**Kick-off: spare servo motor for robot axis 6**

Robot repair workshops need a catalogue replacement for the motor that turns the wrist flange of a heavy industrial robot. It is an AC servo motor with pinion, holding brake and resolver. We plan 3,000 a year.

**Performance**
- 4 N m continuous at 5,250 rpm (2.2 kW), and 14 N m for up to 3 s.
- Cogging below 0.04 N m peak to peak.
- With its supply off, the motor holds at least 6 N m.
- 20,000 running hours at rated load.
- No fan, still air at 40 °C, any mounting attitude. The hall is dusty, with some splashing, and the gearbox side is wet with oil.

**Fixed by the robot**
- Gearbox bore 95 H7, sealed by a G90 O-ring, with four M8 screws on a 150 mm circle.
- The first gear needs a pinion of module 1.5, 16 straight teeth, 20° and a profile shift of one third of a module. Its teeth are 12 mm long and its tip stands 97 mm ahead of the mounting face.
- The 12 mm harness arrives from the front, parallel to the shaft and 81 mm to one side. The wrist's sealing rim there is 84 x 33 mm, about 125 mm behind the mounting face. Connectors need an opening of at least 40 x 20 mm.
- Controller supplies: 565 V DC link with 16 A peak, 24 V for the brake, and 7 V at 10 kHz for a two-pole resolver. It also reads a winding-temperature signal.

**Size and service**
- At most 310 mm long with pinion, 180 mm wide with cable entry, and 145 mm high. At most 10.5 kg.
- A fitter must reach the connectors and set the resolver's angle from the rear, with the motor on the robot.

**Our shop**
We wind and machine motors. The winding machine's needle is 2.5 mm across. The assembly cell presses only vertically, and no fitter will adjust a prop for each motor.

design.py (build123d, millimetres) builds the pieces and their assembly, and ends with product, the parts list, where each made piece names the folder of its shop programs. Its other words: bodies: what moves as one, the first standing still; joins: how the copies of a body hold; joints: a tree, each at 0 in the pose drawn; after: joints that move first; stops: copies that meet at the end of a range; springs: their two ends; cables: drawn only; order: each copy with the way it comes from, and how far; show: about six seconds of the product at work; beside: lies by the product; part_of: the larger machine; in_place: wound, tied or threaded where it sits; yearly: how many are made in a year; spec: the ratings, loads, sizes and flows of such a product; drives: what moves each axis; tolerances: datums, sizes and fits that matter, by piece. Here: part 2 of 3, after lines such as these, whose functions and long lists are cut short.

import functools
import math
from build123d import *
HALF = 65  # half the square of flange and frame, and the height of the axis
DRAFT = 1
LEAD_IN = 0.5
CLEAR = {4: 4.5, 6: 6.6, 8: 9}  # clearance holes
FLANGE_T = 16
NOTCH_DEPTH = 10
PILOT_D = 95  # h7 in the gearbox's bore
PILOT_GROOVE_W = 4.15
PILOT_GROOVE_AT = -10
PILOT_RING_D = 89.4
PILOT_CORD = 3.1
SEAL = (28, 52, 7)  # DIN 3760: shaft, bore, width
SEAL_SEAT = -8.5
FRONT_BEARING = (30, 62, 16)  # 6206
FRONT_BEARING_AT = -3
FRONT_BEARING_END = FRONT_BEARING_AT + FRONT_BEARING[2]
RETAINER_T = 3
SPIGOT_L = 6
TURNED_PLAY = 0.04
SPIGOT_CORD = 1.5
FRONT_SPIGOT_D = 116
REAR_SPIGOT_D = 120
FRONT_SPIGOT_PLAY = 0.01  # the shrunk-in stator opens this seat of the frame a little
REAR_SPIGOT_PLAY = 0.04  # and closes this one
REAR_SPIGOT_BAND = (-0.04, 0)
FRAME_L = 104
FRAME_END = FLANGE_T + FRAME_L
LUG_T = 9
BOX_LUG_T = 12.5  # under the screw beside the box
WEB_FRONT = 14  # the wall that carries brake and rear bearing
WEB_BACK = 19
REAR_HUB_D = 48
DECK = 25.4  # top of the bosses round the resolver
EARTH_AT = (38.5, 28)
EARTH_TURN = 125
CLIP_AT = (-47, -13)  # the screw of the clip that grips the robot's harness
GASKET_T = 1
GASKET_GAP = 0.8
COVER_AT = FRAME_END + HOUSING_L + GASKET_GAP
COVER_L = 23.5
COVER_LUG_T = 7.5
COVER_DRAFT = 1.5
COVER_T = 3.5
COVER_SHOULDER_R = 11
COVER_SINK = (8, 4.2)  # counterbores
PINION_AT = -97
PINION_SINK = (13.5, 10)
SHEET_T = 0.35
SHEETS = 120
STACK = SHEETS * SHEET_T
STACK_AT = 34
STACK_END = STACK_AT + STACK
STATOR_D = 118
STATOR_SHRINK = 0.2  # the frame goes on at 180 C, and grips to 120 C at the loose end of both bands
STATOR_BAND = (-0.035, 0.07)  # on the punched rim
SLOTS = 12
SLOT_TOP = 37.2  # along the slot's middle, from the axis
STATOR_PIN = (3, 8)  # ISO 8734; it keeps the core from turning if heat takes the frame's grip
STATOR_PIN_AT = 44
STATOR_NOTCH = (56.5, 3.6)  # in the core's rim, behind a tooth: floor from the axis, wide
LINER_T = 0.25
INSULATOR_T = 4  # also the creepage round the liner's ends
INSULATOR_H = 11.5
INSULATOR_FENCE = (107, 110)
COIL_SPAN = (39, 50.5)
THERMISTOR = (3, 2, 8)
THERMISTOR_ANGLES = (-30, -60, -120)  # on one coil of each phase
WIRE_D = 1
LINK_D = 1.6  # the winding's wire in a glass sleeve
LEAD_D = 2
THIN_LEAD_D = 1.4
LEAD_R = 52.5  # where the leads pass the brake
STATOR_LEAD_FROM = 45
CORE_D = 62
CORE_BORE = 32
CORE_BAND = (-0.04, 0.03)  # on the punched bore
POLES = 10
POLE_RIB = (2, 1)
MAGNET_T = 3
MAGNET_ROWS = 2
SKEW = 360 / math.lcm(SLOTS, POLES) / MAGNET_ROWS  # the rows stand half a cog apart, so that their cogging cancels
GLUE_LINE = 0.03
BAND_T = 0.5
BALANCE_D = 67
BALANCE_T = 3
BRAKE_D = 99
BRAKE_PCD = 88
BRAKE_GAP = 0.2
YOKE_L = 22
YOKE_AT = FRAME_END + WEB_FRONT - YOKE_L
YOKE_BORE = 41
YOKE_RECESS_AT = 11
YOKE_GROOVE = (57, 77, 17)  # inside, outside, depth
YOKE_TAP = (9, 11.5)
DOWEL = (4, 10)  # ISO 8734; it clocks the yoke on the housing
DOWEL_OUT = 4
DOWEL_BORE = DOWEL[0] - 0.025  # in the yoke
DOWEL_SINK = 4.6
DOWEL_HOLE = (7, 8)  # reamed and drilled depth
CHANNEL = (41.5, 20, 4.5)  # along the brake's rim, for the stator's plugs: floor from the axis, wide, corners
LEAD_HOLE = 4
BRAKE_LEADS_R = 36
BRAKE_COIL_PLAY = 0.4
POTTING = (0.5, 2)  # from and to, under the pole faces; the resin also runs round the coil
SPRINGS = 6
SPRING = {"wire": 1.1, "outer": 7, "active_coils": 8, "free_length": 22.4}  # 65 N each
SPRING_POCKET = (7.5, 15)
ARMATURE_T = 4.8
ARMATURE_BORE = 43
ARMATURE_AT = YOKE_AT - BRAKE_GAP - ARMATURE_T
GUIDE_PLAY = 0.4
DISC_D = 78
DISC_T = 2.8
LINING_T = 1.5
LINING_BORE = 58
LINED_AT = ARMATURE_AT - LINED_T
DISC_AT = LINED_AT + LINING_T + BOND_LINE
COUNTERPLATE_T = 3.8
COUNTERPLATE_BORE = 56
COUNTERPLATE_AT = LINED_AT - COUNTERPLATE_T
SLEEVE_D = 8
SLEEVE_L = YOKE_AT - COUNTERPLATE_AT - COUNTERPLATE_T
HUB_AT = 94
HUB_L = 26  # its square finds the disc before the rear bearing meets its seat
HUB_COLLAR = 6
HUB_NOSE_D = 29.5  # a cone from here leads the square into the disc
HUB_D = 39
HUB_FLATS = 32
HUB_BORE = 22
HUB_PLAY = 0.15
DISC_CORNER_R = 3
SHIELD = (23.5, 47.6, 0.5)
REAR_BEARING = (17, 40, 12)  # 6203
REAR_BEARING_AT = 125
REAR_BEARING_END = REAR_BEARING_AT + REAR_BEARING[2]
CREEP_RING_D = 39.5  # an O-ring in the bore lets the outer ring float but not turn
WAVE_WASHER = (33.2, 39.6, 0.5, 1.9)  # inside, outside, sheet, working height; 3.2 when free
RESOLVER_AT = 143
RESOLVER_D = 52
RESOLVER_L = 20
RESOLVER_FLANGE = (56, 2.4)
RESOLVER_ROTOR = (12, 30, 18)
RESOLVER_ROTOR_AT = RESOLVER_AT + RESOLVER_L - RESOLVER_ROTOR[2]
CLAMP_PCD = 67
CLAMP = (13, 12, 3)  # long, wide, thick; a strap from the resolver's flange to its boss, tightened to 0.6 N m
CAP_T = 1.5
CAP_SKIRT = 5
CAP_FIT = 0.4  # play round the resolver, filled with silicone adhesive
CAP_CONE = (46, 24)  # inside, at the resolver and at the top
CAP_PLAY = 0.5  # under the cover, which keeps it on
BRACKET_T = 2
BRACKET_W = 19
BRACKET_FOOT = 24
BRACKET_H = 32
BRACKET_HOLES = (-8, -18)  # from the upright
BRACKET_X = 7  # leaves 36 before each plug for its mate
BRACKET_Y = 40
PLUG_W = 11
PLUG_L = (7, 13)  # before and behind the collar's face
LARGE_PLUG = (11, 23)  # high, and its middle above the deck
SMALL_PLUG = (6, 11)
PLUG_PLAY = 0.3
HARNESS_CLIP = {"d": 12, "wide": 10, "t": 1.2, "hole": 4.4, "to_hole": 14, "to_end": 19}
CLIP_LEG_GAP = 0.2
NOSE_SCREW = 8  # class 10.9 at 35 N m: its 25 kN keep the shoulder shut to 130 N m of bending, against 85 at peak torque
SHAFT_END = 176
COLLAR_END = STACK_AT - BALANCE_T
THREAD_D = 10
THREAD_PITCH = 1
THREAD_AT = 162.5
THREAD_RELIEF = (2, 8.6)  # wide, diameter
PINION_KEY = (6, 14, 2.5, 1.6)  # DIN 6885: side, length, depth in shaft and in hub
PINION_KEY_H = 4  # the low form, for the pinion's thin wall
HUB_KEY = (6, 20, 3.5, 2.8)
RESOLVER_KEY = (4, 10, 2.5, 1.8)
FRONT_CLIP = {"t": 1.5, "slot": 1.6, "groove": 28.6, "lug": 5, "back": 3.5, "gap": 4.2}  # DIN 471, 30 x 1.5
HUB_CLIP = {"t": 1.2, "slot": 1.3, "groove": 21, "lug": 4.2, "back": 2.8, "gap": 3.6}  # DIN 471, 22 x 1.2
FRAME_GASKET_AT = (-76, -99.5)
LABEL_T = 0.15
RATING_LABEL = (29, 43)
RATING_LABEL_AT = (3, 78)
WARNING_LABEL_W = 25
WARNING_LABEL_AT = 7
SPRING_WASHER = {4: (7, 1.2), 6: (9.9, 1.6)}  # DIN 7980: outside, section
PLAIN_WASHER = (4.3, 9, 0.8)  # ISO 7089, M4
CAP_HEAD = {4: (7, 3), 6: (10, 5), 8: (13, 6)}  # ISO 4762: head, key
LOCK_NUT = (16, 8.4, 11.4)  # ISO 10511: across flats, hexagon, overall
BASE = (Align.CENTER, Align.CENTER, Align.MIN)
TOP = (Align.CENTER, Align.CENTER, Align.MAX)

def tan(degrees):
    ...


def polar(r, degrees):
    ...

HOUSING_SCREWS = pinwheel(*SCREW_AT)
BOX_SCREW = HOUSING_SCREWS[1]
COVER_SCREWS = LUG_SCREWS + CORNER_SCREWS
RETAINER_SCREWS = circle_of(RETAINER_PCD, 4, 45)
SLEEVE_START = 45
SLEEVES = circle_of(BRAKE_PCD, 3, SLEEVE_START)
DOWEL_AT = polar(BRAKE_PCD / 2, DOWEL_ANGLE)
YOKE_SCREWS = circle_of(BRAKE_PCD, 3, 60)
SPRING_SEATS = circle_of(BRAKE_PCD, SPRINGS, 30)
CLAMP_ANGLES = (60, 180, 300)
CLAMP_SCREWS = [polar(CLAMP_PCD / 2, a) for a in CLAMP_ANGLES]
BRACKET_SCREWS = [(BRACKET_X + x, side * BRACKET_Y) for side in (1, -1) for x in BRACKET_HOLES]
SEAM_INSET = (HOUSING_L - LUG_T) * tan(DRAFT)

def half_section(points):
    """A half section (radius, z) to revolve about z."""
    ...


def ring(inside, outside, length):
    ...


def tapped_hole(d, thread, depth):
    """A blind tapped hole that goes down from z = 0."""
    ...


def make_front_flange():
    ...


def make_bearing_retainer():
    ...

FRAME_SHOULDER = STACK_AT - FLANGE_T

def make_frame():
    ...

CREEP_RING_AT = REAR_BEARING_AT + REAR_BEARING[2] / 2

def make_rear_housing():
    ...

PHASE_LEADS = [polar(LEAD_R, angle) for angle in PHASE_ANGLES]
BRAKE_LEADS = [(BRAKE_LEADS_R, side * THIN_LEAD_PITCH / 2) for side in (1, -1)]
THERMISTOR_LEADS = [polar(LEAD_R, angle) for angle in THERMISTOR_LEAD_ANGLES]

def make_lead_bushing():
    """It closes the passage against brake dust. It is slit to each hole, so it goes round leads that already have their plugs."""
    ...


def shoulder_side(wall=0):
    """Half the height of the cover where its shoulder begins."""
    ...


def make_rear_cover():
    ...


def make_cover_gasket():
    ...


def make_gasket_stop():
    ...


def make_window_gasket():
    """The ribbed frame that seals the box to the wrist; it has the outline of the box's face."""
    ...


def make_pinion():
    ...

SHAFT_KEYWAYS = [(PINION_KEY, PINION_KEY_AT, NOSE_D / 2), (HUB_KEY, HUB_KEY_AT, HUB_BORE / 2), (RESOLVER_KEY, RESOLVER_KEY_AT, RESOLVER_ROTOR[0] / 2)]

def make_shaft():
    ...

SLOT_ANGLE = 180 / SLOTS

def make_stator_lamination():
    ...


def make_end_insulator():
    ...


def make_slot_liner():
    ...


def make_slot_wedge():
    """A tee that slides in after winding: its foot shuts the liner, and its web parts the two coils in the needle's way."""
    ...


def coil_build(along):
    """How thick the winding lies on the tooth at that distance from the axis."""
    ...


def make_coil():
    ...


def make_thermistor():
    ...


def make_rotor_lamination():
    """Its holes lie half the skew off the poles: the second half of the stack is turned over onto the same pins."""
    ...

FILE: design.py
def make_magnet():
    pitch = 180 / POLES
    with BuildPart() as magnet:
        with BuildSketch():
            Circle(CORE_D / 2 + MAGNET_T)
            Circle(CORE_D / 2 + GLUE_LINE, mode=Mode.SUBTRACT)
            with Locations(((POLE_RIB[0] / 2 + 0.15) / polar(1, pitch)[1], 0)):
                Polygon((0, 0), polar(CORE_D, -pitch), polar(CORE_D, pitch), align=None, mode=Mode.INTERSECT)
        extrude(amount=STACK / MAGNET_ROWS - 0.1)
    return magnet.part


def make_band():
    return ring(CORE_D + 2 * (MAGNET_T + GLUE_LINE), CORE_D + 2 * (MAGNET_T + BAND_T), STACK)


def make_balance_plate():
    return ring(CORE_BORE, BALANCE_D, BALANCE_T)


# ---- Brake

YOKE_PROFILE = [
    (YOKE_BORE / 2, 0), (BRAKE_D / 2 - LEAD_IN, 0), (BRAKE_D / 2, LEAD_IN), (BRAKE_D / 2, YOKE_L - LEAD_IN), (BRAKE_D / 2 - LEAD_IN, YOKE_L),
    (REAR_HUB_D / 2 + LEAD_IN, YOKE_L), (REAR_HUB_D / 2, YOKE_L - LEAD_IN), (REAR_HUB_D / 2, YOKE_RECESS_AT), (YOKE_BORE / 2, YOKE_RECESS_AT),
]


def channel_outline():
    floor, wide, corner = CHANNEL
    with BuildSketch() as channel:
        with Locations((floor, 0)):
            RectangleRounded(wide, wide, corner, align=(Align.MIN, Align.CENTER))
    return channel.sketch


def make_brake_yoke():
    with BuildPart() as yoke:
        revolve(half_section(YOKE_PROFILE), Axis.Z)
        add(ring(*YOKE_GROOVE), mode=Mode.SUBTRACT)
        extrude(channel_outline(), amount=YOKE_L, mode=Mode.SUBTRACT)
        with Locations((*DOWEL_AT, YOKE_L)):
            CounterSinkHole(DOWEL_BORE / 2, DOWEL_SINK / 2, DOWEL_HOLE[1], counter_sink_angle=90)
        with Locations(*SPRING_SEATS):
            Cylinder(SPRING_POCKET[0] / 2, SPRING_POCKET[1], align=BASE, mode=Mode.SUBTRACT)
        with Locations((BRAKE_LEADS_R, 0)):
            Cylinder(LEAD_HOLE / 2, YOKE_L, align=BASE, mode=Mode.SUBTRACT)
        with Locations(*[Location((x, y, 0), (180, 0, 0)) for x, y in SLEEVES]):
            add(tapped_hole(4, *YOKE_TAP), mode=Mode.SUBTRACT)
        with Locations(*[(x, y, YOKE_L) for x, y in YOKE_SCREWS]):
            add(tapped_hole(4, *YOKE_TAP), mode=Mode.SUBTRACT)
    return yoke.part


def make_brake_coil():
    return ring(YOKE_GROOVE[0] + 2 * BRAKE_COIL_PLAY, YOKE_GROOVE[1] - 2 * BRAKE_COIL_PLAY, YOKE_GROOVE[2] - POTTING[1])


def make_brake_potting():
    return ring(YOKE_GROOVE[0] + 2 * GLUE_LINE, YOKE_GROOVE[1] - 2 * GLUE_LINE, POTTING[1] - POTTING[0])


def make_brake_spring():
    return ring(SPRING["outer"] - 2 * SPRING["wire"], SPRING["outer"], SPRING_POCKET[1] + BRAKE_GAP)


def make_brake_armature():
    with BuildPart() as armature:
        with BuildSketch():
            Circle(BRAKE_D / 2)
            Circle(ARMATURE_BORE / 2, mode=Mode.SUBTRACT)
            with PolarLocations((BRAKE_PCD + SLEEVE_D) / 2, len(SLEEVES), SLEEVE_START):
                SlotCenterToCenter(SLEEVE_D, SLEEVE_D + GUIDE_PLAY, mode=Mode.SUBTRACT)
            add(channel_outline(), mode=Mode.SUBTRACT)
        extrude(amount=ARMATURE_T)
    return armature.part


def make_brake_counterplate():
    with BuildPart() as plate:
        with BuildSketch():
            Circle(BRAKE_D / 2)
            Circle(COUNTERPLATE_BORE / 2, mode=Mode.SUBTRACT)
            with Locations(*SLEEVES):
                Circle(CLEAR[4] / 2, mode=Mode.SUBTRACT)
            add(channel_outline(), mode=Mode.SUBTRACT)
        extrude(amount=COUNTERPLATE_T)
    return plate.part


def make_brake_sleeve():
    return ring(CLEAR[4], SLEEVE_D, SLEEVE_L)


def make_brake_disc():
    with BuildPart() as disc:
        with BuildSketch():
            Circle(DISC_D / 2)
            RectangleRounded(HUB_FLATS + HUB_PLAY, HUB_FLATS + HUB_PLAY, DISC_CORNER_R, rotation=45, mode=Mode.SUBTRACT)
        extrude(amount=DISC_T)
    return disc.part


def make_brake_lining():
    return ring(LINING_BORE, DISC_D, LINING_T)


def make_brake_hub():
    side, _, _, deep = HUB_KEY
    inside, outside = HUB_BORE / 2, HUB_D / 2
    with BuildPart() as hub:
        revolve(half_section([
            (inside + LEAD_IN, 0), (outside, 0), (outside, HUB_L - (HUB_D - HUB_NOSE_D) / 2), (HUB_NOSE_D / 2, HUB_L),
            (inside, HUB_L), (inside, LEAD_IN),
        ]), Axis.Z)
        # the square that drives the disc, above a round collar
        with BuildSketch(Plane.XY.offset(HUB_COLLAR)):
            Circle(HUB_D)
            Rectangle(HUB_FLATS, HUB_FLATS, rotation=45, mode=Mode.SUBTRACT)
        extrude(amount=HUB_L, mode=Mode.SUBTRACT)
        Box(inside + deep, side, HUB_L, align=(Align.MIN, Align.CENTER, Align.MIN), mode=Mode.SUBTRACT)
    return hub.part


def make_dust_shield():
    return ring(*SHIELD)


# ---- Resolver and plugs


def make_resolver_stator():
    with BuildPart() as stator:
        Cylinder(RESOLVER_D / 2, RESOLVER_L, align=BASE)
        Cylinder((RESOLVER_FLANGE[0] - TURNED_PLAY) / 2, RESOLVER_FLANGE[1], align=BASE)
        chamfer(stator.edges().filter_by(GeomType.CIRCLE).sort_by(Axis.Z)[0], LEAD_IN)
        Cylinder(RESOLVER_ROTOR[1] / 2 + 0.3, RESOLVER_L, align=BASE, mode=Mode.SUBTRACT)
    return stator.part


def make_resolver_rotor():
    side, _, _, deep = RESOLVER_KEY
    with BuildPart() as rotor:
        add(ring(*RESOLVER_ROTOR))
        Box(RESOLVER_ROTOR[0] / 2 + deep, side, RESOLVER_ROTOR[2], align=(Align.MIN, Align.CENTER, Align.MIN), mode=Mode.SUBTRACT)
    return rotor.part


def make_resolver_clamp():
    long, wide, thick = CLAMP
    with BuildPart() as clamp:
        with BuildSketch():
            with Locations((RESOLVER_D / 2 + 0.5 - CLAMP_PCD / 2, 0)):
                RectangleRounded(long, wide, 1.5, align=(Align.MIN, Align.CENTER))
            Circle(CLEAR[4] / 2, mode=Mode.SUBTRACT)
        extrude(amount=thick)
    return clamp.part


CAP_AT = RESOLVER_AT + RESOLVER_L
CAP_H = COVER_AT + COVER_L - COVER_T - CAP_PLAY - CAP_AT
CAP_BORE_R = (RESOLVER_D + CAP_FIT) / 2
CAP_INSIDE = [
    (0, CAP_H - CAP_T), (CAP_CONE[1] / 2, CAP_H - CAP_T), (CAP_CONE[0] / 2, 0), (CAP_BORE_R, 0), (CAP_BORE_R, LEAD_IN - CAP_SKIRT), (CAP_BORE_R + LEAD_IN, -CAP_SKIRT),
]


def make_resolver_cap():
    """It sits on the resolver, and keeps the leads off the turning nut."""
    skirt, (foot, top) = CAP_BORE_R + CAP_T, (d / 2 + CAP_T / 2 for d in CAP_CONE)
    lean = (CAP_SKIRT + CAP_T) * tan(DRAFT)
    with BuildPart() as cap:
        revolve(half_section([*CAP_INSIDE, (skirt + lean, -CAP_SKIRT), (skirt, CAP_T), (foot, CAP_T), (top, CAP_H), (0, CAP_H)]), Axis.Z)
        rims = cap.edges().filter_by(GeomType.CIRCLE)
        fillet(rims.filter_by_position(Axis.Z, CAP_T - 0.1, CAP_H + 0.1), 1)
    return cap.part


def make_plug_bracket():
    """An angle whose foot runs toward -x from the upright's inner face."""
    with BuildPart() as bracket:
        with BuildSketch(Plane.XZ) as angle:
            Polygon((-BRACKET_FOOT, 0), (BRACKET_T, 0), (BRACKET_T, BRACKET_H), (0, BRACKET_H), (0, BRACKET_T), (-BRACKET_FOOT, BRACKET_T), align=None)
            fillet(angle.vertices().sort_by_distance((0, BRACKET_T, 0))[0], BRACKET_T)
            fillet(angle.vertices().sort_by_distance((BRACKET_T, 0, 0))[0], 2 * BRACKET_T)
        extrude(amount=BRACKET_W / 2, both=True)
        with BuildSketch(Plane.YZ):
            for high, middle in (LARGE_PLUG, SMALL_PLUG):
                with Locations((0, middle)):
                    RectangleRounded(PLUG_W + PLUG_PLAY, high + PLUG_PLAY, 0.6)
        extrude(amount=BRACKET_T, mode=Mode.SUBTRACT)
        with Locations(*[(x, 0) for x in BRACKET_HOLES]):
            Hole(CLEAR[4] / 2)
    return bracket.part


def contacts(high, rows):
    """Where a plug's contacts lie about its middle: (across, up), column by column."""
    return [(side * (PLUG_W / 4 - 0.25), (k - (rows - 1) / 2) * (high - 1) / rows) for side in (-1, 1) for k in range(rows)]


def make_plug(high, rows, key):
    """A keyed panel plug with two columns of contacts; it mates toward -x, and its collar bears on the panel at x = 0."""
    front, back = PLUG_L
    cavity = 0.7 * (high - 1) / rows
    with BuildPart() as plug:
        with BuildSketch(Plane.YZ.offset(-front)):
            RectangleRounded(PLUG_W, high, 0.8)
        extrude(amount=front + back)
        with BuildSketch(Plane.YZ):
            RectangleRounded(PLUG_W + 3, high, 0.8)
        extrude(amount=1.5)
        # two springy arms with barbs
        with BuildSketch():
            for side in (1, -1):
                with Locations((-front / 2, side * (PLUG_W / 2 - 1.4))):
                    Rectangle(front - 1, 1)
        extrude(amount=2, both=True, mode=Mode.SUBTRACT)
        with BuildSketch():
            for side in (1, -1):
                Polygon(*[(x, side * (PLUG_W / 2 + y)) for x, y in [(-BRACKET_T - 0.1, -0.2), (-BRACKET_T - 0.1, 0.6), (-BRACKET_T - 4, 0), (-BRACKET_T - 4, -0.2)][::side]], align=None)
        extrude(amount=1.5, both=True)
        # contact cavities; one is square, as the key
        with BuildSketch(Plane.YZ.offset(-front)):
            with Locations(*contacts(high, rows)):
                Circle(cavity / 2)
            with Locations(contacts(high, rows)[key]):
                Rectangle(cavity, cavity)
        extrude(amount=front, mode=Mode.SUBTRACT)
    return plug.part


# ---- Labels, left blank


def make_rating_label():
    with BuildPart() as label:
        with BuildSketch(Plane.XZ):
            RectangleRounded(*RATING_LABEL, 1.5)
        extrude(amount=-LABEL_T)
    return label.part


def make_warning_label():
    """It lies on the cover's top and wraps over the shoulder."""
    knee, side, r = COVER_L - COVER_SHOULDER_R, shoulder_side() + 0.1, COVER_SHOULDER_R
    with BuildPart() as label:
        with BuildSketch(Plane.YZ):
            with BuildLine():
                Line((HALF - SEAM_INSET - tan(COVER_DRAFT) + GLUE_LINE, 1), (side, knee + 0.1))
                CenterArc((side - r, knee + 0.1), r, 0, 70)
                offset(amount=LABEL_T, side=Side.RIGHT)
            make_face()
        extrude(amount=WARNING_LABEL_W / 2, both=True)
    return label.part


# ---- Standard parts


def make_cap_screw(d, length):
    head, key = CAP_HEAD[d]
    with BuildPart() as screw:
        Cylinder(head / 2, d, align=BASE)
        Cylinder(d / 2, length, align=TOP)
        rims = screw.edges().filter_by(GeomType.CIRCLE).sort_by(Axis.Z)
        chamfer([rims[0], rims[-1]], d / 10)
        with BuildSketch(Plane.XY.offset(d)):
            RegularPolygon(key / 2, 6, major_radius=False)
        extrude(amount=-0.55 * d, mode=Mode.SUBTRACT)
    return screw.part


def make_spring_washer(d):
    outside, side = SPRING_WASHER[d]
    with BuildPart() as washer:
        add(ring(outside - 2 * side, outside, side))
        with Locations(Location((outside / 2, 0, side / 2), (30, 0, 0))):
            Box(outside / 2, 0.12 * side + 0.1, 4 * side, mode=Mode.SUBTRACT)
    return washer.part


def make_lock_nut():
    flats, body, high = LOCK_NUT
    bore, r = THREAD_D / 2, flats / 2
    with BuildPart() as nut:
        with BuildSketch():
            RegularPolygon(r, 6, major_radius=False)
        extrude(amount=high)
        revolve(half_section([
            (bore, 0), (r, 0), (r + 1.5, 1.2), (r + 1.5, body - 1.2), (r, body), (r - 0.5, body), (r - 0.5, high - 1.1), (r - 1.6, high), (bore, high),
        ]), Axis.Z, mode=Mode.INTERSECT)
    return nut.part


def make_bearing_ring(size, outer):
    """A deep-groove bearing: the outer ring with its raceway and seals, or the inner ring with its balls."""
    bore, outside, wide = size
    pitch, ball, land = (bore + outside) / 4, 0.3 * (outside - bore), 0.16 * (outside - bore)
    with BuildPart() as bearing:
        add(ring(outside - 2 * land, outside, wide) if outer else ring(bore, bore + 2 * land, wide))
        rims = bearing.edges().filter_by(GeomType.CIRCLE).group_by(SortBy.RADIUS)
        chamfer(rims[-1] if outer else rims[0], 0.6)
        if outer:
            with Locations((0, 0, wide / 2)):
                Torus(pitch, ball / 2 + 0.02, mode=Mode.SUBTRACT)
            with Locations((0, 0, 0.3), (0, 0, wide - 0.9)):
                add(ring(bore + 2 * land + 0.3, outside - land, 0.6))
        else:
            with Locations((0, 0, wide / 2)):
                with PolarLocations(pitch, 8):
                    Sphere(ball / 2)
    return bearing.part


def make_o_ring(bore, cord):
    with BuildPart() as o_ring:
        Torus((bore + cord) / 2, cord / 2)
    return o_ring.part


def make_shaft_seal():
    """The air side lies on z = 0; the sprung lip faces the oil at +z."""
    r, room, wide = SEAL[0] / 2, (SEAL[1] - SEAL[0]) / 2, SEAL[2]
    case = [(0.93, 0), (1, 0.1), (1, 0.9), (0.93, 1), (0.76, 1), (0.72, 0.95), (0.72, 0.28)]
    lips = [(0.3, 0.28), (0.25, 0.42), (0.3, 0.56), (0.42, 0.6), (0.42, 0.72), (0.3, 0.76), (0.36, 0.88), (0.3, 0.95), (0.23, 0.95), (0, 0.72), (0.205, 0.28), (0.205, 0.18), (0, 0.1), (0, 0.04), (0.22, 0)]
    with BuildPart() as seal:
        revolve(half_section([(r + a * room, b * wide) for a, b in case] + [(r + a * wide, b * wide) for a, b in lips]), Axis.Z)
    return seal.part


def make_circlip(t, slot, groove, lug, back, gap):
    inner, across = groove / 2, gap / 2 + 2
    with BuildPart() as clip:
        with BuildSketch() as flat:
            with Locations((0, 0.2 * back)):
                Circle(inner + 0.8 * back)
            with Locations((-across, -0.6 * inner), (across, -0.6 * inner)):
                Rectangle(4, inner + lug, align=(Align.CENTER, Align.MAX))
            Circle(inner + lug, mode=Mode.INTERSECT)
            Circle(inner, mode=Mode.SUBTRACT)
            Rectangle(gap, inner + 2 * lug, align=(Align.CENTER, Align.MAX), mode=Mode.SUBTRACT)
            fillet(flat.vertices(), 0.15 * back)
            down = math.sqrt((inner + lug - 2) ** 2 - across**2)
            with Locations((-across, -down), (across, -down)):
                Circle(1, mode=Mode.SUBTRACT)
        extrude(amount=t)
    return clip.part


def make_dowel(d, length):
    with BuildPart() as dowel:
        Cylinder(d / 2, length, align=BASE)
        chamfer(dowel.edges().filter_by(GeomType.CIRCLE), 0.3)
    return dowel.part


def make_p_clip(d, wide, t, hole, to_hole, to_end):
    r, bend = (d + t) / 2, 1 + t / 2
    middle, upper = r + t / 2, 1.5 * t + CLIP_LEG_GAP
    fall = math.degrees(math.asin((middle - upper - bend) / (r + bend)))
    knee, end = polar(r + bend, fall)[0] - to_hole, to_end - to_hole
    with BuildPart() as clip:
        with BuildLine(Plane.XZ) as path:
            Line((end, t / 2), (-to_hole, t / 2))
            CenterArc((-to_hole, middle), r, -90, -270 - fall)
            CenterArc((knee, upper + bend), bend, 180 - fall, 90 + fall)
            Line((knee, upper), (end, upper))
        with BuildSketch(Plane((end, 0, t / 2), x_dir=(0, 1, 0), z_dir=(-1, 0, 0))):
            Rectangle(wide, t)
        sweep(path=path.line)
        Cylinder(hole / 2, d, mode=Mode.SUBTRACT)
        fillet(clip.edges().filter_by(Axis.Z).group_by(Axis.X)[-1], 0.4 * wide)
    return clip.part


def make_key(side, length, high=None):
    with BuildPart() as key:
        with BuildSketch():
            SlotOverall(length, side)
        extrude(amount=high or side)
        chamfer(key.edges().group_by(Axis.Z)[0] + key.edges().group_by(Axis.Z)[-1], 0.3)
    return key.part


def make_wave_washer():
    inside, outside, sheet, high = WAVE_WASHER
    wave = (high - sheet) / 2
    rims = [Edge.make_spline([(*polar(d / 2, a), wave + polar(wave, 3 * a)[0]) for a in range(0, 360, 10)], periodic=True) for d in (inside, outside)]
    with BuildPart() as washer:
        extrude(Face.make_surface_from_curves(*rims), amount=sheet, dir=(0, 0, 1))
    return washer.part


TERMINAL_T = 0.75
TERMINAL_BARREL = 3.3


def make_ring_terminal():
    with BuildPart() as terminal:
        with BuildSketch():
            Circle(4)
            Rectangle(6.8, 0.85 * TERMINAL_BARREL, align=(Align.MIN, Align.CENTER))
            Circle(2.15, mode=Mode.SUBTRACT)
        extrude(amount=TERMINAL_T)
        with BuildSketch(Plane.YZ.offset(6.2)):
            with Locations((0, TERMINAL_BARREL / 2)):
                Circle(TERMINAL_BARREL / 2)
                Circle(TERMINAL_BARREL / 2 - TERMINAL_T, mode=Mode.SUBTRACT)
        extrude(amount=4.8)
    return terminal.part


# ---- Assembly

MOTOR = Pos(0, 0, HALF) * Plane.YZ.location
FLIP = Rot(180, 0, 0)


def at(station, place=(0, 0), turn=0):
    return MOTOR * Pos(*place, station) * Rot(0, 0, turn)


def key_place(key, station, r):
    return MOTOR * Plane((r - key[2], 0, station), x_dir=(0, 0, 1), z_dir=(1, 0, 0)).location


def rotor_sheet_place(k):
    if k < SHEETS // 2:
        return at(STACK_AT + k * SHEET_T, turn=-SKEW / 2)
    return at(STACK_AT + (k + 1) * SHEET_T, turn=SKEW / 2) * FLIP


def plug_place(size, side):
    return at(DECK_AT + size[1], (BRACKET_X + BRACKET_T, side * BRACKET_Y))


DECK_AT = FRAME_END + DECK
CLIP_TOP = DECK_AT + 2 * HARNESS_CLIP["t"] + CLIP_LEG_GAP
MAGNET_ANGLES = [360 * k / POLES + (row - 0.5) * SKEW for row in range(MAGNET_ROWS) for k in range(POLES)]
REAR_SEATS = [(place, FRAME_END + (BOX_LUG_T if place == BOX_SCREW else LUG_T)) for place in HOUSING_SCREWS]
WASHER_T = SPRING_WASHER[6][1]
COIL_SLOPE = SLOT_ANGLE
COIL_MIDDLE = sum(COIL_SPAN) / 2


def coil_top(r):
    return STACK_END + INSULATOR_T + coil_build(r)


if __name__ == "__main__":
    stator_sheet, rotor_sheet, liner, insulator, coil, magnet = (
        make_stator_lamination(), make_rotor_lamination(), make_slot_liner(), make_end_insulator(), make_coil(), make_magnet())
    balance_plate, spring, sleeve, lining = make_balance_plate(), make_brake_spring(), make_brake_sleeve(), make_brake_lining()
    wedge, bead, clamp, bracket = make_slot_wedge(), make_thermistor(), make_resolver_clamp(), make_plug_bracket()
    m4x8, m4x10, m4x12, m4x20 = (make_cap_screw(4, length) for length in (8, 10, 12, 20))
    m6x20, washer, stop = make_cap_screw(6, 20), make_spring_washer(6), make_gasket_stop()
    assembly = Compound(children=[
        at(0) * make_front_flange(),  # Front flange-1
        at(FLANGE_T) * make_frame(),  # Frame-1
        at(FRAME_END) * make_rear_housing(),  # Rear housing-1
        at(COVER_AT - (GASKET_GAP + GASKET_T) / 2) * make_cover_gasket(),  # Cover gasket-1
        *[at(COVER_AT - GASKET_GAP, place) * stop for place in COVER_SCREWS],  # Gasket stop
        at(COVER_AT) * make_rear_cover(),  # Rear cover-1
        at(PILOT_GROOVE_AT + PILOT_GROOVE_W / 2) * make_o_ring(PILOT_RING_D, PILOT_CORD),  # Pilot O-ring-1
        at(SEAL_SEAT) * FLIP * make_shaft_seal(),  # Shaft seal-1
        at(FLANGE_T + SPIGOT_L / 2) * make_o_ring(113.5, SPIGOT_CORD),  # Front O-ring-1
        at(FRAME_END - SPIGOT_L / 2) * make_o_ring(117.5, SPIGOT_CORD),  # Rear O-ring-1
        *[at(NOTCH_DEPTH, place) * FLIP * washer for place in HOUSING_SCREWS],  # Spring washer
        *[at(seat, place) * washer for place, seat in REAR_SEATS],  # Spring washer
        *[at(NOTCH_DEPTH - WASHER_T, place) * FLIP * m6x20 for place in HOUSING_SCREWS],  # Housing screw
        *[at(seat + WASHER_T, place) * m6x20 for place, seat in REAR_SEATS if place != BOX_SCREW],  # Housing screw
        at(FRAME_END + BOX_LUG_T + WASHER_T, BOX_SCREW) * make_cap_screw(6, 25),  # Long housing screw-1
        *[at(COVER_AT + COVER_LUG_T - COVER_SINK[1], place) * m4x12 for place in COVER_SCREWS],  # Cover screw
        at(FRONT_BEARING_AT) * make_bearing_ring(FRONT_BEARING, True),  # Front bearing outer ring-1
        at(FRONT_BEARING_AT) * make_bearing_ring(FRONT_BEARING, False),  # Front bearing inner ring-1
        at(FRONT_BEARING_END) * make_bearing_retainer(),  # Bearing retainer-1
        *[at(FRONT_BEARING_END + RETAINER_T, place) * m4x10 for place in RETAINER_SCREWS],  # Retainer screw
        at(REAR_BEARING_AT) * make_bearing_ring(REAR_BEARING, True),  # Rear bearing outer ring-1
        at(REAR_BEARING_AT) * make_bearing_ring(REAR_BEARING, False),  # Rear bearing inner ring-1
        at(CREEP_RING_AT) * make_o_ring(CREEP_RING_D, SPIGOT_CORD),  # Bearing O-ring-1
        at(REAR_BEARING_END) * make_wave_washer(),  # Wave washer-1
        *[at(STACK_AT + k * SHEET_T) * stator_sheet for k in range(SHEETS)],  # Stator lamination
        at(STATOR_PIN_AT, (STATOR_NOTCH[0], 0)) * Rot(0, 90, 0) * make_dowel(*STATOR_PIN),  # Stator pin-1
        *[at(STACK_AT - INSULATOR_T, turn=(2 * k + 1) * SLOT_ANGLE) * liner for k in range(SLOTS)],  # Slot liner
        *[at(STACK_AT + STACK / 2, turn=(2 * k + 1) * SLOT_ANGLE) * Pos(SLOT_TOP + LINER_T, 0) * Rot(0, 90, 0) * wedge for k in range(SLOTS)],  # Slot wedge
        at(STACK_AT) * FLIP * insulator,  # End insulator-1
        at(STACK_END) * insulator,  # End insulator-2
        *[at(STACK_AT + STACK / 2, turn=2 * k * SLOT_ANGLE) * coil for k in range(SLOTS)],  # Coil
        *[at(coil_top(COIL_MIDDLE), polar(COIL_MIDDLE, angle), angle) * Rot(0, -COIL_SLOPE, 90) * bead for angle in THERMISTOR_ANGLES],  # Thermistor
        at(FRAME_END + WEB_FRONT) * make_lead_bushing(),  # Lead bushing-1
        at(0) * make_shaft(),  # Shaft-1
        *[at(station) * balance_plate for station in (COLLAR_END, STACK_END)],  # Balance plate
        *[rotor_sheet_place(k) * rotor_sheet for k in range(SHEETS)],  # Rotor lamination
        *[at(STACK_AT + k // POLES * STACK / MAGNET_ROWS + 0.05, turn=angle) * magnet for k, angle in enumerate(MAGNET_ANGLES)],  # Magnet
        at(STACK_AT) * make_band(),  # Rotor band-1
        at(FRONT_BEARING_AT - FRONT_CLIP["t"]) * make_circlip(**FRONT_CLIP),  # Bearing circlip-1
        key_place(*SHAFT_KEYWAYS[0]) * make_key(*PINION_KEY[:2], PINION_KEY_H),  # Pinion key-1
        at(PINION_AT) * make_pinion(),  # Pinion-1
        at(PINION_AT + PINION_SINK[1]) * FLIP * make_cap_screw(NOSE_SCREW, 55),  # Pinion screw-1
        key_place(*SHAFT_KEYWAYS[1]) * make_key(*HUB_KEY[:2]),  # Hub key-1
        at(HUB_AT) * make_brake_hub(),  # Brake hub-1
        at(HUB_AT + HUB_L) * make_circlip(**HUB_CLIP),  # Hub circlip-1
        at(DISC_AT) * make_brake_disc(),  # Brake disc-1
        *[at(station) * lining for station in (LINED_AT, ARMATURE_AT - LINING_T)],  # Brake lining

        at(YOKE_AT) * make_brake_yoke(),  # Brake yoke-1
        at(YOKE_AT + POTTING[1]) * make_brake_coil(),  # Brake coil-1
        at(YOKE_AT + POTTING[0]) * make_brake_potting(),  # Brake potting-1
        *[at(YOKE_AT - BRAKE_GAP, place) * spring for place in SPRING_SEATS],  # Brake spring
        at(ARMATURE_AT) * make_brake_armature(),  # Brake armature-1
        *[at(YOKE_AT - SLEEVE_L, place) * sleeve for place in SLEEVES],  # Brake sleeve
        at(COUNTERPLATE_AT) * make_brake_counterplate(),  # Brake counterplate-1
        *[at(COUNTERPLATE_AT, place) * FLIP * m4x20 for place in SLEEVES],  # Counterplate screw
        *[at(FRAME_END + WEB_BACK, place) * m4x12 for place in YOKE_SCREWS],  # Yoke screw
        at(YOKE_AT + YOKE_L + DOWEL_OUT - DOWEL[1], DOWEL_AT) * make_dowel(*DOWEL),  # Yoke dowel-1
        at(YOKE_AT + YOKE_RECESS_AT) * make_dust_shield(),  # Dust shield-1
        at(RESOLVER_AT) * make_resolver_stator(),  # Resolver stator-1
        key_place(*SHAFT_KEYWAYS[2]) * make_key(*RESOLVER_KEY[:2]),  # Resolver key-1
        at(RESOLVER_ROTOR_AT) * make_resolver_rotor(),  # Resolver rotor-1
        at(RESOLVER_AT + RESOLVER_L) * make_lock_nut(),  # Resolver nut-1
        *[at(DECK_AT, place, angle) * clamp for place, angle in zip(CLAMP_SCREWS, CLAMP_ANGLES)],  # Resolver clamp
        *[at(DECK_AT + CLAMP[2], place) * m4x10 for place in CLAMP_SCREWS],  # Clamp screw
        at(CAP_AT) * make_resolver_cap(),  # Resolver cap-1
        *[at(DECK_AT, (BRACKET_X, side * BRACKET_Y)) * bracket for side in (1, -1)],  # Plug bracket
        *[at(DECK_AT + BRACKET_T, place) * m4x8 for place in BRACKET_SCREWS],  # Bracket screw
        plug_place(LARGE_PLUG, 1) * make_plug(LARGE_PLUG[0], 2, key=0),  # Power plug-1
        plug_place(SMALL_PLUG, 1) * make_plug(SMALL_PLUG[0], 1, key=0),  # Brake plug-1
        plug_place(LARGE_PLUG, -1) * make_plug(LARGE_PLUG[0], 3, key=0),  # Signal plug-1
        plug_place(SMALL_PLUG, -1) * make_plug(SMALL_PLUG[0], 1, key=1),  # Thermistor plug-1
        at(DECK_AT, CLIP_AT, -90) * make_p_clip(**HARNESS_CLIP),  # Harness clip-1
        at(CLIP_TOP, CLIP_AT) * ring(*PLAIN_WASHER),  # Clip washer-1
        at(CLIP_TOP + PLAIN_WASHER[2], CLIP_AT) * m4x12,  # Clip screw-1
        at(DECK_AT, EARTH_AT, EARTH_TURN) * make_ring_terminal(),  # Earth terminal-1
        at(DECK_AT + TERMINAL_T, EARTH_AT) * make_spring_washer(4),  # Earth washer-1
        at(DECK_AT + TERMINAL_T + SPRING_WASHER[4][1], EARTH_AT) * m4x10,  # Earth screw-1
        at(RATING_LABEL_AT[1], (RATING_LABEL_AT[0], HALF)) * make_rating_label(),  # Rating label-1
        at(COVER_AT, (WARNING_LABEL_AT, 0)) * make_warning_label(),  # Warning label-1
        Pos(*FRAME_GASKET_AT, 0) * Rot(0, 0, -87) * make_window_gasket(),  # Window gasket-1
    ])


# ---- Product

FRONT, BACK = [-1, 0, 0], [1, 0, 0]
RATED_TORQUE = 4
PEAK_TORQUE = 14  # at 16 A; 0.96 N m/A up to the rated torque
RATED_RPM = 5250
SPIGOT_LANDS = (1, SPIGOT_L - 1)  # on each side of the O-ring, from the joint face


def spot(station, x=0, y=0):
    return [round(station, 3), round(x, 3), round(HALF + y, 3)]


def copies(name, count, first=1):
    return [f"{name}-{k}" for k in range(first, first + count)]


def put(names, way=BACK, travel=30, **more):
    return {"put": [names] if isinstance(names, str) else names, "from": way, "travel": travel, **more}


def made(folder, material, finish, **more):
    return {"folder": folder, "material": material, "finish": finish, **more}


def bought(name, material, finish, grams, **more):
    return {"bought": name, "material": material, "finish": finish, "grams": grams, **more}


def fit(d, z, size):
    """The band of a round face about the piece's axis."""
    return {"at": [0, 0, z], "d": d, "size": size}


def stacked(name):
    """Laminations go onto their pins one after the other."""
    return [{"put": [f"{name}-1"]}, *[put(copy, travel=2) for copy in copies(name, SHEETS - 1, 2)]]


def bonded(name):
    """Baked bonding varnish joins each lamination to the next."""
    sheets = copies(name, SHEETS)
    return [[a, b, "glue"] for a, b in zip(sheets, sheets[1:])]


def lead(d, colour, corners):
    """A wire through corners (x, y, station), each rounded to a little over three diameters."""
    corners = [Vector(spot(z, x, y)) for x, y, z in corners]
    ways = [(b - a).normalized() for a, b in zip(corners, corners[1:])]
    marks = [(corners[0], ways[0])]
    for corner, before, after in zip(corners[1:], ways, ways[1:]):
        reach = 3.2 * d * tan(before.get_angle(after) / 2)
        marks += [(corner - before * reach, before), (corner + after * reach, after)]
    marks.append((corners[-1], ways[-1]))
    return {"d": d, "finish": colour, "through": [["stator", [round(v, 2) for v in p], [round(v, 3) for v in u]] for p, u in marks]}


def round_stator(d, colour, points):
    """A wire that runs round the stator through points (radius, angle, station)."""
    places = [Vector(spot(z, *polar(r, angle))) for r, angle, z in points]
    ways = [(b - a).normalized() for a, b in zip([places[0], *places], [*places[1:], places[-1]])]
    return {"d": d, "finish": colour, "through": [["stator", [round(v, 2) for v in p], [round(v, 3) for v in u]] for p, u in zip(places, ways)]}


def bridge(start, end):
    """From a coil to its neighbour of the same phase, over the end of the separator."""
    r, way = COIL_SPAN[0] + 2, math.copysign(5, end - start)
    level = coil_top(r) + LINK_D / 2
    return round_stator(LINK_D, SLEEVE, [(r, start + way, level), (r, (start + end) / 2, level + 0.3), (r, end - way, level)])


def link(start, end, layer):
    """From a coil's side out through the fence, round behind it in a layer of its own, and in to another coil."""
    level, way = STACK_END + INSULATOR_T + (layer + 0.6) * (LINK_D + 0.1), math.copysign(1, end - start)
    behind, side = (INSULATOR_FENCE[1] + LINK_D) / 2 + 0.2, COIL_SPAN[1] + LINK_D
    run = [(behind, angle, level) for angle in range(start + int(way) * 20, end - int(way) * 19, int(way) * 5)]
    out, back = ([(side, angle + turn * 11, level), (side + 2.6, angle + turn * 15, level)] for angle, turn in ((start, way), (end, -way)))
    return round_stator(LINK_D, SLEEVE, [*out, *run, *reversed(back)])


def on_coil(angle, d):
    return *polar(STATOR_LEAD_FROM, angle), coil_top(STATOR_LEAD_FROM) + 0.6 * d


def to_plug(place, pin, straight, over=0):
    """Along the brake's channel and through the bushing, then across and into the back of a plug."""
    back = BRACKET_X + BRACKET_T + PLUG_L[1]
    return [(*place, pin[1] + over), (back + straight, *pin), (back, *pin)]


def pins(size, rows, side):
    """The (y, station) of a plug's contacts from the deck up: the inner column, then the outer."""
    return [(side * (BRACKET_Y + across), DECK_AT + size[1] + up) for across, up in contacts(size[0], rows)]


def bead_end(angle, side):
    """The end of a thermistor that points that way round the stator."""
    x, y, _ = Vector(COIL_MIDDLE, side * THERMISTOR[2] / 2).rotate(Axis.Z, angle)
    return x, y, coil_top(COIL_MIDDLE) + THERMISTOR[1] / 2


SLEEVE = "#efe6c8 plastic"
V_PIN, U_PIN, EARTH_PIN, W_PIN = pins(LARGE_PLUG, 2, 1)
BRAKE_PINS, THERMISTOR_PINS, RESOLVER_PINS = pins(SMALL_PLUG, 1, 1), pins(SMALL_PLUG, 1, -1), pins(LARGE_PLUG, 3, -1)
COIL_END = YOKE_AT + YOKE_GROOVE[2]
OVER_FENCE = STACK_END + INSULATOR_H + 1.5
BARREL_END = [a + b for a, b in zip(EARTH_AT, polar(11, EARTH_TURN))]
EARTH_RISES = [a + b for a, b in zip(EARTH_AT, polar(17.5, EARTH_TURN))]
TERMINAL_AT = DECK_AT + TERMINAL_BARREL / 2
RESOLVER_LEADS_AT = 154
RESOLVER_LEADS = (-44, -38, -32, -26, -20, -14)  # where they leave the resolver's side
PHASE_COILS = [(0, -30, -180, -210), (30, 60, 210, 240), (90, 120, 270, 300)]  # U, V, W: two pairs each, wound against each other, from lead to star

# Supplies, all from the robot's controller through the harness, which enters by the window and is gripped by the clip:
#   drive, three phases from a 565 V link, 4.2 A rated and 16 A for 3 s at most: power plug 1-3, 1 mm2 leads to the star of 4 x 3 coils
#   protective earth: power plug 4, 1 mm2 lead to the ring terminal on a bare boss of the rear housing
#   brake output, 24 V, 0.6 A: brake plug 1-2, two 0.5 mm2 leads to the brake coil
#   resolver input, 7 V at 10 kHz, 50 mA: signal plug 1-6, three pairs (excitation, sine, cosine)
#   temperature input, 2.5 V, 1 mA: thermistor plug 1-2, one pair to three thermistors in series, one on each phase
# Stator, brake and resolver each come tested, with their own plugs. Links and leads are laced to the insulator before varnishing.
# The controller holds the fuses. Its stop circuit cuts both drive and brake output, and the springs close the brake.
cables = [
    lead(LEAD_D, "red plastic", [on_coil(0, LEAD_D), (*PHASE_LEADS[0], OVER_FENCE - 1), *to_plug(PHASE_LEADS[0], U_PIN, 7)]),
    lead(LEAD_D, "white plastic", [on_coil(30, LEAD_D), (*polar(47, 20), OVER_FENCE - 1), (*PHASE_LEADS[1], OVER_FENCE + 1), *to_plug(PHASE_LEADS[1], V_PIN, 7)]),
    lead(LEAD_D, "black plastic", [
        on_coil(90, LEAD_D), *[(*polar(LEAD_R + 1, angle), OVER_FENCE) for angle in (65, 38)], (*PHASE_LEADS[2], OVER_FENCE), *to_plug(PHASE_LEADS[2], W_PIN, 10)]),
    *[bridge(*coils[k:k + 2]) for coils in PHASE_COILS for k in (0, 2)],
    *[link(*coils[1:3], layer) for layer, coils in enumerate(PHASE_COILS)],
    link(150, 240, 3), link(240, 300, 3),  # the star point
    lead(LEAD_D, "green plastic", [
        (*BARREL_END, TERMINAL_AT), (*EARTH_RISES, TERMINAL_AT), (EARTH_RISES[0], *EARTH_PIN), (BRACKET_X + BRACKET_T + PLUG_L[1], *EARTH_PIN)]),
    *[lead(THIN_LEAD_D, "yellow plastic", [(*place, COIL_END), *to_plug(place, pin, 3.5 + 2 * k, over=2 * k)]) for k, (place, pin) in enumerate(zip(BRAKE_LEADS, BRAKE_PINS))],
    *[lead(WIRE_D, "grey plastic", [
        (*polar(RESOLVER_D / 2, angle), RESOLVER_LEADS_AT), (*polar(RESOLVER_D / 2 + 8, angle), RESOLVER_LEADS_AT), *to_plug(polar(RESOLVER_D / 2 + 8, angle), pin, 5 + k // 3 * 6)])
      for k, (angle, pin) in enumerate(zip(RESOLVER_LEADS, RESOLVER_PINS))],
    lead(THIN_LEAD_D, "blue plastic", [bead_end(THERMISTOR_ANGLES[0], 1), (*THERMISTOR_LEADS[0], OVER_FENCE), *to_plug(THERMISTOR_LEADS[0], THERMISTOR_PINS[0], 6)]),
    *[lead(THIN_LEAD_D, "blue plastic", [bead_end(a, -1), (*polar(COIL_MIDDLE + 1, (a + b) / 2), OVER_FENCE - 1), bead_end(b, 1)])
      for a, b in zip(THERMISTOR_ANGLES, THERMISTOR_ANGLES[1:])],
    lead(THIN_LEAD_D, "blue plastic", [
        bead_end(THERMISTOR_ANGLES[-1], -1), (*polar(COIL_MIDDLE - 1, -138), OVER_FENCE - 1), *[(*polar(LEAD_R + 2, angle), OVER_FENCE) for angle in range(-138, -20, 25)],
        (*THERMISTOR_LEADS[1], OVER_FENCE), *to_plug(THERMISTOR_LEADS[1], THERMISTOR_PINS[1], 9)]),
]

STEEL, SHEET_STEEL, IRON = "mild steel S235", "galvanised steel DX51D", "electrical steel M270-35A"
CASTING, DIE_CASTING = "aluminium A356", "aluminium A380"
PAINT = "#e4e5e3 paint"
FRONT_BEARING_NAME = "ball bearing 6206-2RS C4, 30 x 62 x 16"
REAR_BEARING_NAME = "ball bearing 6203-2RS, 17 x 40 x 12"
RESOLVER_NAME = "brushless resolver 52 x 20, flange 56, keyed bore 12, two-pole, 7 V 10 kHz"
LININGS, MAGNETS = copies("Brake lining", 2), copies("Magnet", POLES * MAGNET_ROWS)
COILS, LINERS, WEDGES = copies("Coil", SLOTS), copies("Slot liner", SLOTS), copies("Slot wedge", SLOTS)
THERMISTORS, GASKET_STOPS = copies("Thermistor", len(THERMISTOR_ANGLES)), copies("Gasket stop", len(COVER_SCREWS))
THREAD_LOCKED = [  # screws that have thread-locking compound and no spring washer
    ("Pinion screw", 1, "Shaft-1"), ("Retainer screw", 4, "Front flange-1"), ("Counterplate screw", 3, "Brake yoke-1"), ("Yoke screw", 3, "Brake yoke-1"),
    ("Clamp screw", 3, "Rear housing-1"), ("Bracket screw", 4, "Rear housing-1"), ("Clip screw", 1, "Rear housing-1"), ("Cover screw", len(COVER_SCREWS), "Rear housing-1"),
]

product = {
    "name": "Robot servo motor with pinion",
    "yearly": 3000,
    "part_of": "industrial robot",
    "pieces": {
        "Front flange": made("front_flange", CASTING, PAINT, inside="aluminium"),
        "Frame": made("frame", "aluminium 6063-T6", PAINT),
        "Rear housing": made("rear_housing", CASTING, PAINT, inside="aluminium"),
        "Rear cover": made("rear_cover", DIE_CASTING, PAINT, inside="aluminium"),
        "Cover gasket": made("cover_gasket", "rubber NBR", "grey rubber"),
        "Gasket stop": made("gasket_stop", SHEET_STEEL, "zinc steel"),
        "Lead bushing": made("lead_bushing", "rubber NBR", "black rubber"),
        "Window gasket": made("window_gasket", "rubber NBR", "black rubber"),
        "Pinion": made("pinion", "case-hardening steel 16MnCr5", "steel"),
        "Shaft": made("shaft", "alloy steel 42CrMo4", "steel", threads=[
            {"male": True, "d": THREAD_D, "pitch": THREAD_PITCH, "from": [0, 0, THREAD_AT + THREAD_RELIEF[0]], "to": [0, 0, SHAFT_END]}]),
        "Bearing retainer": made("bearing_retainer", STEEL, "zinc steel"),
        "Stator lamination": made("stator_lamination", IRON, "steel"),
        "Rotor lamination": made("rotor_lamination", IRON, "steel"),
        "Slot liner": made("slot_liner", "PET", "#efe6c8 plastic", flexible=True),  # class F laminate of aramid paper and polyester film
        "Slot wedge": made("slot_wedge", "PBT-GF30 V0", "black plastic"),
        "End insulator": made("end_insulator", "PBT-GF30 V0", "black plastic"),
        "Balance plate": made("balance_plate", "stainless steel 304", "stainless steel"),
        "Brake yoke": made("brake_yoke", STEEL, "zinc steel"),
        "Brake armature": made("brake_armature", STEEL, "blackened steel"),
        "Brake counterplate": made("brake_counterplate", STEEL, "blackened steel"),
        "Brake sleeve": made("brake_sleeve", "stainless steel 303", "stainless steel"),
        "Brake spring": made("brake_spring", "spring steel", "steel"),
        "Brake disc": made("brake_disc", "stainless steel 304", "stainless steel"),
        "Brake hub": made("brake_hub", "steel C45", "blackened steel"),
        "Dust shield": made("dust_shield", SHEET_STEEL, "zinc steel"),
        "Resolver clamp": made("resolver_clamp", "structural steel S355", "zinc steel"),
        "Resolver cap": made("resolver_cap", "PBT-GF30 V0", "black plastic"),
        "Plug bracket": made("plug_bracket", SHEET_STEEL, "zinc steel"),
        "Coil": bought("enamelled copper wire 0.9 mm, class 200, 44 turns on a tooth", "copper", "copper", 35),
        "Magnet": bought("neodymium arc magnet N38UH, R34 x R31 x 21", "neodymium", "nickel", 8.5),
        "Rotor band": bought("resin-bonded glass banding tape, wound 0.5 thick", "glass tape", "#c9b97a plastic", 8),
        "Thermistor": bought("PTC thermistor 130 C, one bead of a triple set, DIN 44082", "ceramic", "blue plastic", 0.3),
        "Brake coil": bought("self-bonding enamelled copper wire 0.315 mm, 850 turns, taped, brake coil 24 V 15 W", "copper", "copper", 126),
        "Brake potting": bought("epoxy potting resin", "epoxy resin", "black plastic", 5),
        "Brake lining": bought("organic friction lining ring 78 x 58 x 1.5", "friction lining", "#4a4038 plastic", 6),  # bought 0.2 over and ground on the disc
        "Resolver stator": bought(RESOLVER_NAME, "steel", "steel", 190),
        "Resolver rotor": bought(RESOLVER_NAME, "steel", "copper", 70),
        "Power plug": bought("keyed panel plug, 4 poles, 600 V 20 A", "PA6 V0", "#e8e2cf plastic", 4),
        "Brake plug": bought("keyed panel plug, 2 poles, key A, 250 V 5 A", "PA6 V0", "#e8e2cf plastic", 2),
        "Signal plug": bought("keyed panel plug, 6 poles, gold contacts, 250 V 5 A", "PA6 V0", "#e8e2cf plastic", 4),
        "Thermistor plug": bought("keyed panel plug, 2 poles, key B, gold contacts, 250 V 5 A", "PA6 V0", "#e8e2cf plastic", 2),
        "Harness clip": bought("heat-stabilised nylon P-clip 12 mm, 10 wide, M4, black", "PA6", "black plastic", 0.95, flexible=True),
        "Earth terminal": bought("crimp ring terminal M4, bare, 0.5-1.5 mm2", "copper, tinned", "tin", 0.56),
        "Front bearing outer ring": bought(FRONT_BEARING_NAME, "bearing steel 100Cr6", "steel", 105),
        "Front bearing inner ring": bought(FRONT_BEARING_NAME, "bearing steel 100Cr6", "steel", 95),
        "Rear bearing outer ring": bought(REAR_BEARING_NAME, "bearing steel 100Cr6", "steel", 36),
        "Rear bearing inner ring": bought(REAR_BEARING_NAME, "bearing steel 100Cr6", "steel", 29),
        "Wave washer": bought("wave spring washer for bearing 6203, 39.6 x 33.2 x 0.5, 70 N when pressed from 3.2 to 1.9", "spring steel", "bright steel", 1.436, flexible=True),
        "Shaft seal": bought("rotary shaft seal 28 x 52 x 7, type AS, fkm", "rubber FKM", "#5a3526 rubber", 22),
        "Pilot O-ring": {"bought": f"ORING {PILOT_RING_D}x{PILOT_CORD}", "material": "rubber NBR", "finish": "black rubber"},
        "Front O-ring": {"bought": f"ORING 113.5x{SPIGOT_CORD}", "material": "rubber NBR", "finish": "black rubber"},
        "Rear O-ring": {"bought": f"ORING 117.5x{SPIGOT_CORD}", "material": "rubber NBR", "finish": "black rubber"},
        "Bearing O-ring": {"bought": f"ORING {CREEP_RING_D}x{SPIGOT_CORD}", "material": "rubber FKM", "finish": "black rubber"},
        "Bearing circlip": bought("shaft circlip DIN 471 30 x 1.5, groove 28.6 x 1.6", "spring steel", "blackened spring steel", 3.158, flexible=True),
        "Hub circlip": bought("shaft circlip DIN 471 22 x 1.2, groove 21 x 1.3", "spring steel", "blackened spring steel", 1.535, flexible=True),
        "Pinion key": bought("low parallel key DIN6885-3 A 6 x 4 x 14, steel C45", "steel C45", "bright steel", 2.39),
        "Hub key": bought("parallel key DIN6885 A 6 x 6 x 20, steel C45", "steel C45", "bright steel", 5.29),
        "Resolver key": bought("parallel key DIN6885 A 4 x 4 x 10, steel C45", "steel C45", "bright steel", 1.15),
        "Yoke dowel": bought("hardened dowel pin 4 m6 x 10, steel, ISO 8734", "hardened steel, 60 HRC", "ground steel", 0.99),
        "Stator pin": bought("hardened dowel pin 3 m6 x 8, steel, ISO 8734", "hardened steel, 60 HRC", PAINT, 0.44),  # pressed in with sealing compound
        "Spring washer": bought("spring lock washer M6, DIN 7980, square section, 6.1 x 9.9 x 1.6", "zinc steel", PAINT, 0.487),
        "Earth washer": bought("spring lock washer M4, DIN 7980, square section, 4.1 x 7 x 1.2", "zinc steel", "zinc steel", 0.2),
        "Housing screw": {"bought": "ISO4762 M6x20", "finish": PAINT},
        "Long housing screw": {"bought": "ISO4762 M6x25", "finish": PAINT},
        "Pinion screw": {"bought": "ISO4762 M8x55", "finish": "blackened steel"},
        "Cover screw": {"bought": "ISO4762 M4x12"},
        "Retainer screw": {"bought": "ISO4762 M4x10"},
        "Counterplate screw": {"bought": "ISO4762 M4x20"},
        "Yoke screw": {"bought": "ISO4762 M4x12"},
        "Clamp screw": {"bought": "ISO4762 M4x10"},
        "Bracket screw": {"bought": "ISO4762 M4x8"},
        "Earth screw": {"bought": "ISO4762 M4x10"},
        "Clip screw": {"bought": "ISO4762 M4x12"},
        "Clip washer": {"bought": "ISO7089 M4"},
        "Resolver nut": {"bought": "ISO10511 M10x1"},
        "Rating label": bought("self-adhesive polyester label 43 x 29", "PET", "#eceded plastic", 0.2),
        "Warning label": bought("self-adhesive polyester label 25 x 25", "PET", "#e6b800 plastic", 0.1),
    },
    "bodies": {
        "stator": ["Front flange-1"],
        "rotor": [
            "Shaft-1", *copies("Balance plate", 2), *copies("Rotor lamination", SHEETS), *MAGNETS, "Rotor band-1",
            "Front bearing inner ring-1", "Rear bearing inner ring-1", "Bearing circlip-1", "Pinion key-1", "Pinion-1", "Pinion screw-1",
            "Hub key-1", "Brake hub-1", "Hub circlip-1", "Brake disc-1", *LININGS, "Resolver key-1", "Resolver rotor-1", "Resolver nut-1",
        ],
        "armature": ["Brake armature-1"],
    },
    "joins": [
        *bonded("Stator lamination"), *bonded("Rotor lamination"),
        *[[sheet, "Frame-1", "press"] for sheet in copies("Stator lamination", SHEETS)],  # shrunk in, against the shoulder
        ["Stator pin-1", "Frame-1", "press"],
        *[[piece, "Shaft-1", "press"] for piece in copies("Rotor lamination", SHEETS) + copies("Balance plate", 2)],
        *[[liner, f"Stator lamination-{SHEETS // 2}", "glue"] for liner in LINERS], *[[wedge, liner, "glue"] for wedge, liner in zip(WEDGES, LINERS)],
        ["End insulator-1", "Stator lamination-1", "glue"], ["End insulator-2", f"Stator lamination-{SHEETS}", "glue"],
        *[[coil, "End insulator-2", "glue"] for coil in COILS],
        *[[bead, COILS[angle * SLOTS // 360], "glue"] for bead, angle in zip(THERMISTORS, THERMISTOR_ANGLES)],
        *[[magnet, f"Rotor lamination-{SHEETS // 4 + k // POLES * SHEETS // 2}", "glue"] for k, magnet in enumerate(MAGNETS)],
        *[["Rotor band-1", magnet, "glue"] for magnet in MAGNETS],
        ["Pinion-1", "Shaft-1", "press"], ["Front bearing inner ring-1", "Shaft-1", "press"], ["Rear bearing inner ring-1", "Shaft-1", "press"],
        ["Front bearing outer ring-1", "Front flange-1", "press"], ["Yoke dowel-1", "Brake yoke-1", "press"], ["Resolver cap-1", "Resolver stator-1", "glue"],
        ["Bearing circlip-1", "Shaft-1", "snap"], ["Hub circlip-1", "Shaft-1", "snap"], ["Shaft seal-1", "Front flange-1", "press"],
        *[[lining, "Brake disc-1", "glue"] for lining in LININGS],
        ["Brake coil-1", "Brake yoke-1", "glue"], ["Brake potting-1", "Brake yoke-1", "glue"], ["Dust shield-1", "Brake yoke-1", "glue"],
        ["Power plug-1", "Plug bracket-1", "snap"], ["Brake plug-1", "Plug bracket-1", "snap"],
        ["Signal plug-1", "Plug bracket-2", "snap"], ["Thermistor plug-1", "Plug bracket-2", "snap"],
        ["Lead bushing-1", "Rear housing-1", "press"], *[[stop, "Cover gasket-1", "press"] for stop in GASKET_STOPS],
        *[[screw, piece, "glue"] for name, count, piece in THREAD_LOCKED for screw in copies(name, count)],
        ["Rating label-1", "Frame-1", "glue"], ["Warning label-1", "Rear cover-1", "glue"],
    ],
    "joints": [
        {"name": "brake", "type": "slide", "on": "stator", "moves": "armature", "at": spot(ARMATURE_AT), "axis": BACK, "range": [0, BRAKE_GAP]},
        {"name": "rotor", "type": "hinge", "on": "stator", "moves": "rotor", "at": spot(0), "axis": BACK, "after": {"brake": BRAKE_GAP}},
    ],
    "stops": [
        {"joint": "brake", "at": 0, "between": ["Brake armature-1", "Brake lining-2"]},
        {"joint": "brake", "at": BRAKE_GAP, "between": ["Brake armature-1", "Brake yoke-1"]},
    ],
    "springs": [
        {"copy": f"Brake spring-{k + 1}", "from": ["armature", spot(YOKE_AT - BRAKE_GAP, *place)], "to": ["stator", spot(YOKE_AT + SPRING_POCKET[1], *place)]}
        for k, place in enumerate(SPRING_SEATS)
    ],
    "drives": [
        {"joint": "rotor", "by": ["Coil-1", "Magnet-1"], "rated": RATED_TORQUE, "peak": PEAK_TORQUE, "speed": RATED_RPM * 6, "brake": True},
    ],
    "cables": cables,
    # interference holds both cores against the torque, with a pin in reserve for the stator's, and the spigots alone centre rotor and pinion
    "tolerances": {
        "Stator lamination": {"features": [fit(STATOR_D + STATOR_SHRINK, SHEET_T / 2, STATOR_BAND)]},
        "Rotor lamination": {"features": [fit(CORE_BORE, SHEET_T / 2, CORE_BAND)]},
        "Frame": {"features": [
            fit(FRONT_SPIGOT_D, SPIGOT_L / 2, "H7"), fit(STATOR_D, FRAME_SHOULDER + STACK / 2, "H7"), fit(REAR_SPIGOT_D, FRAME_L - SPIGOT_L / 2, "H7")]},
        "Front flange": {"features": [
            fit(PILOT_D, PILOT_GROOVE_AT / 4, "h7"), *[fit(FRONT_SPIGOT_D - FRONT_SPIGOT_PLAY, FLANGE_T + z, "h7") for z in SPIGOT_LANDS]]},
        "Rear housing": {"features": [fit(REAR_SPIGOT_D - REAR_SPIGOT_PLAY, -z, REAR_SPIGOT_BAND) for z in SPIGOT_LANDS]},
    },
    "beside": ["Window gasket-1"],  # supplied loose; it goes between the box and the robot's wrist
    "order": [
        {"group": "stator core", "steps": [
            *stacked("Stator lamination"), put("End insulator-1", FRONT, 6), put("End insulator-2", BACK, 6), put(LINERS, BACK, 60),
            {"put": COILS, "in_place": "wound"}, put(WEDGES, BACK, 65), put(THERMISTORS, BACK, 8),
        ]},
        {"group": "wound frame", "steps": [{"put": ["Frame-1"]}, put("@stator core", BACK, FRAME_L), put("Stator pin-1", [0, 1, 0], 12)]},
        {"group": "cover seal", "steps": [{"put": ["Cover gasket-1"]}, put(GASKET_STOPS, BACK, 3)]},
        {"group": "rotor core", "steps": stacked("Rotor lamination")},
        {"group": "rotor", "steps": [
            {"put": ["Shaft-1"]}, put("Balance plate-1", BACK, 150), put("@rotor core", BACK, 145), put("Balance plate-2", BACK, 105),
            *[put(magnet, [0, *polar(1, angle)], 10) for magnet, angle in zip(MAGNETS, MAGNET_ANGLES)],
            {"put": ["Rotor band-1"], "in_place": "wound"},
        ]},
        {"group": "lined disc", "steps": [{"put": ["Brake disc-1"]}, put(LININGS[0], FRONT, 5), put(LININGS[1], BACK, 5)]},
        {"group": "brake", "steps": [
            {"put": ["Brake yoke-1"]}, put("Brake coil-1", FRONT, 20), {"put": ["Brake potting-1"], "in_place": "poured"}, put("Dust shield-1", BACK, 15), put("Yoke dowel-1", BACK, 10),
            put(copies("Brake spring", SPRINGS), FRONT, 20), put(copies("Brake sleeve", 3), FRONT, 5), put("Brake armature-1", FRONT, 15),
            put("@lined disc", FRONT, 10), put("Brake counterplate-1", FRONT, 5), put(copies("Counterplate screw", 3), FRONT, 28),
        ]},
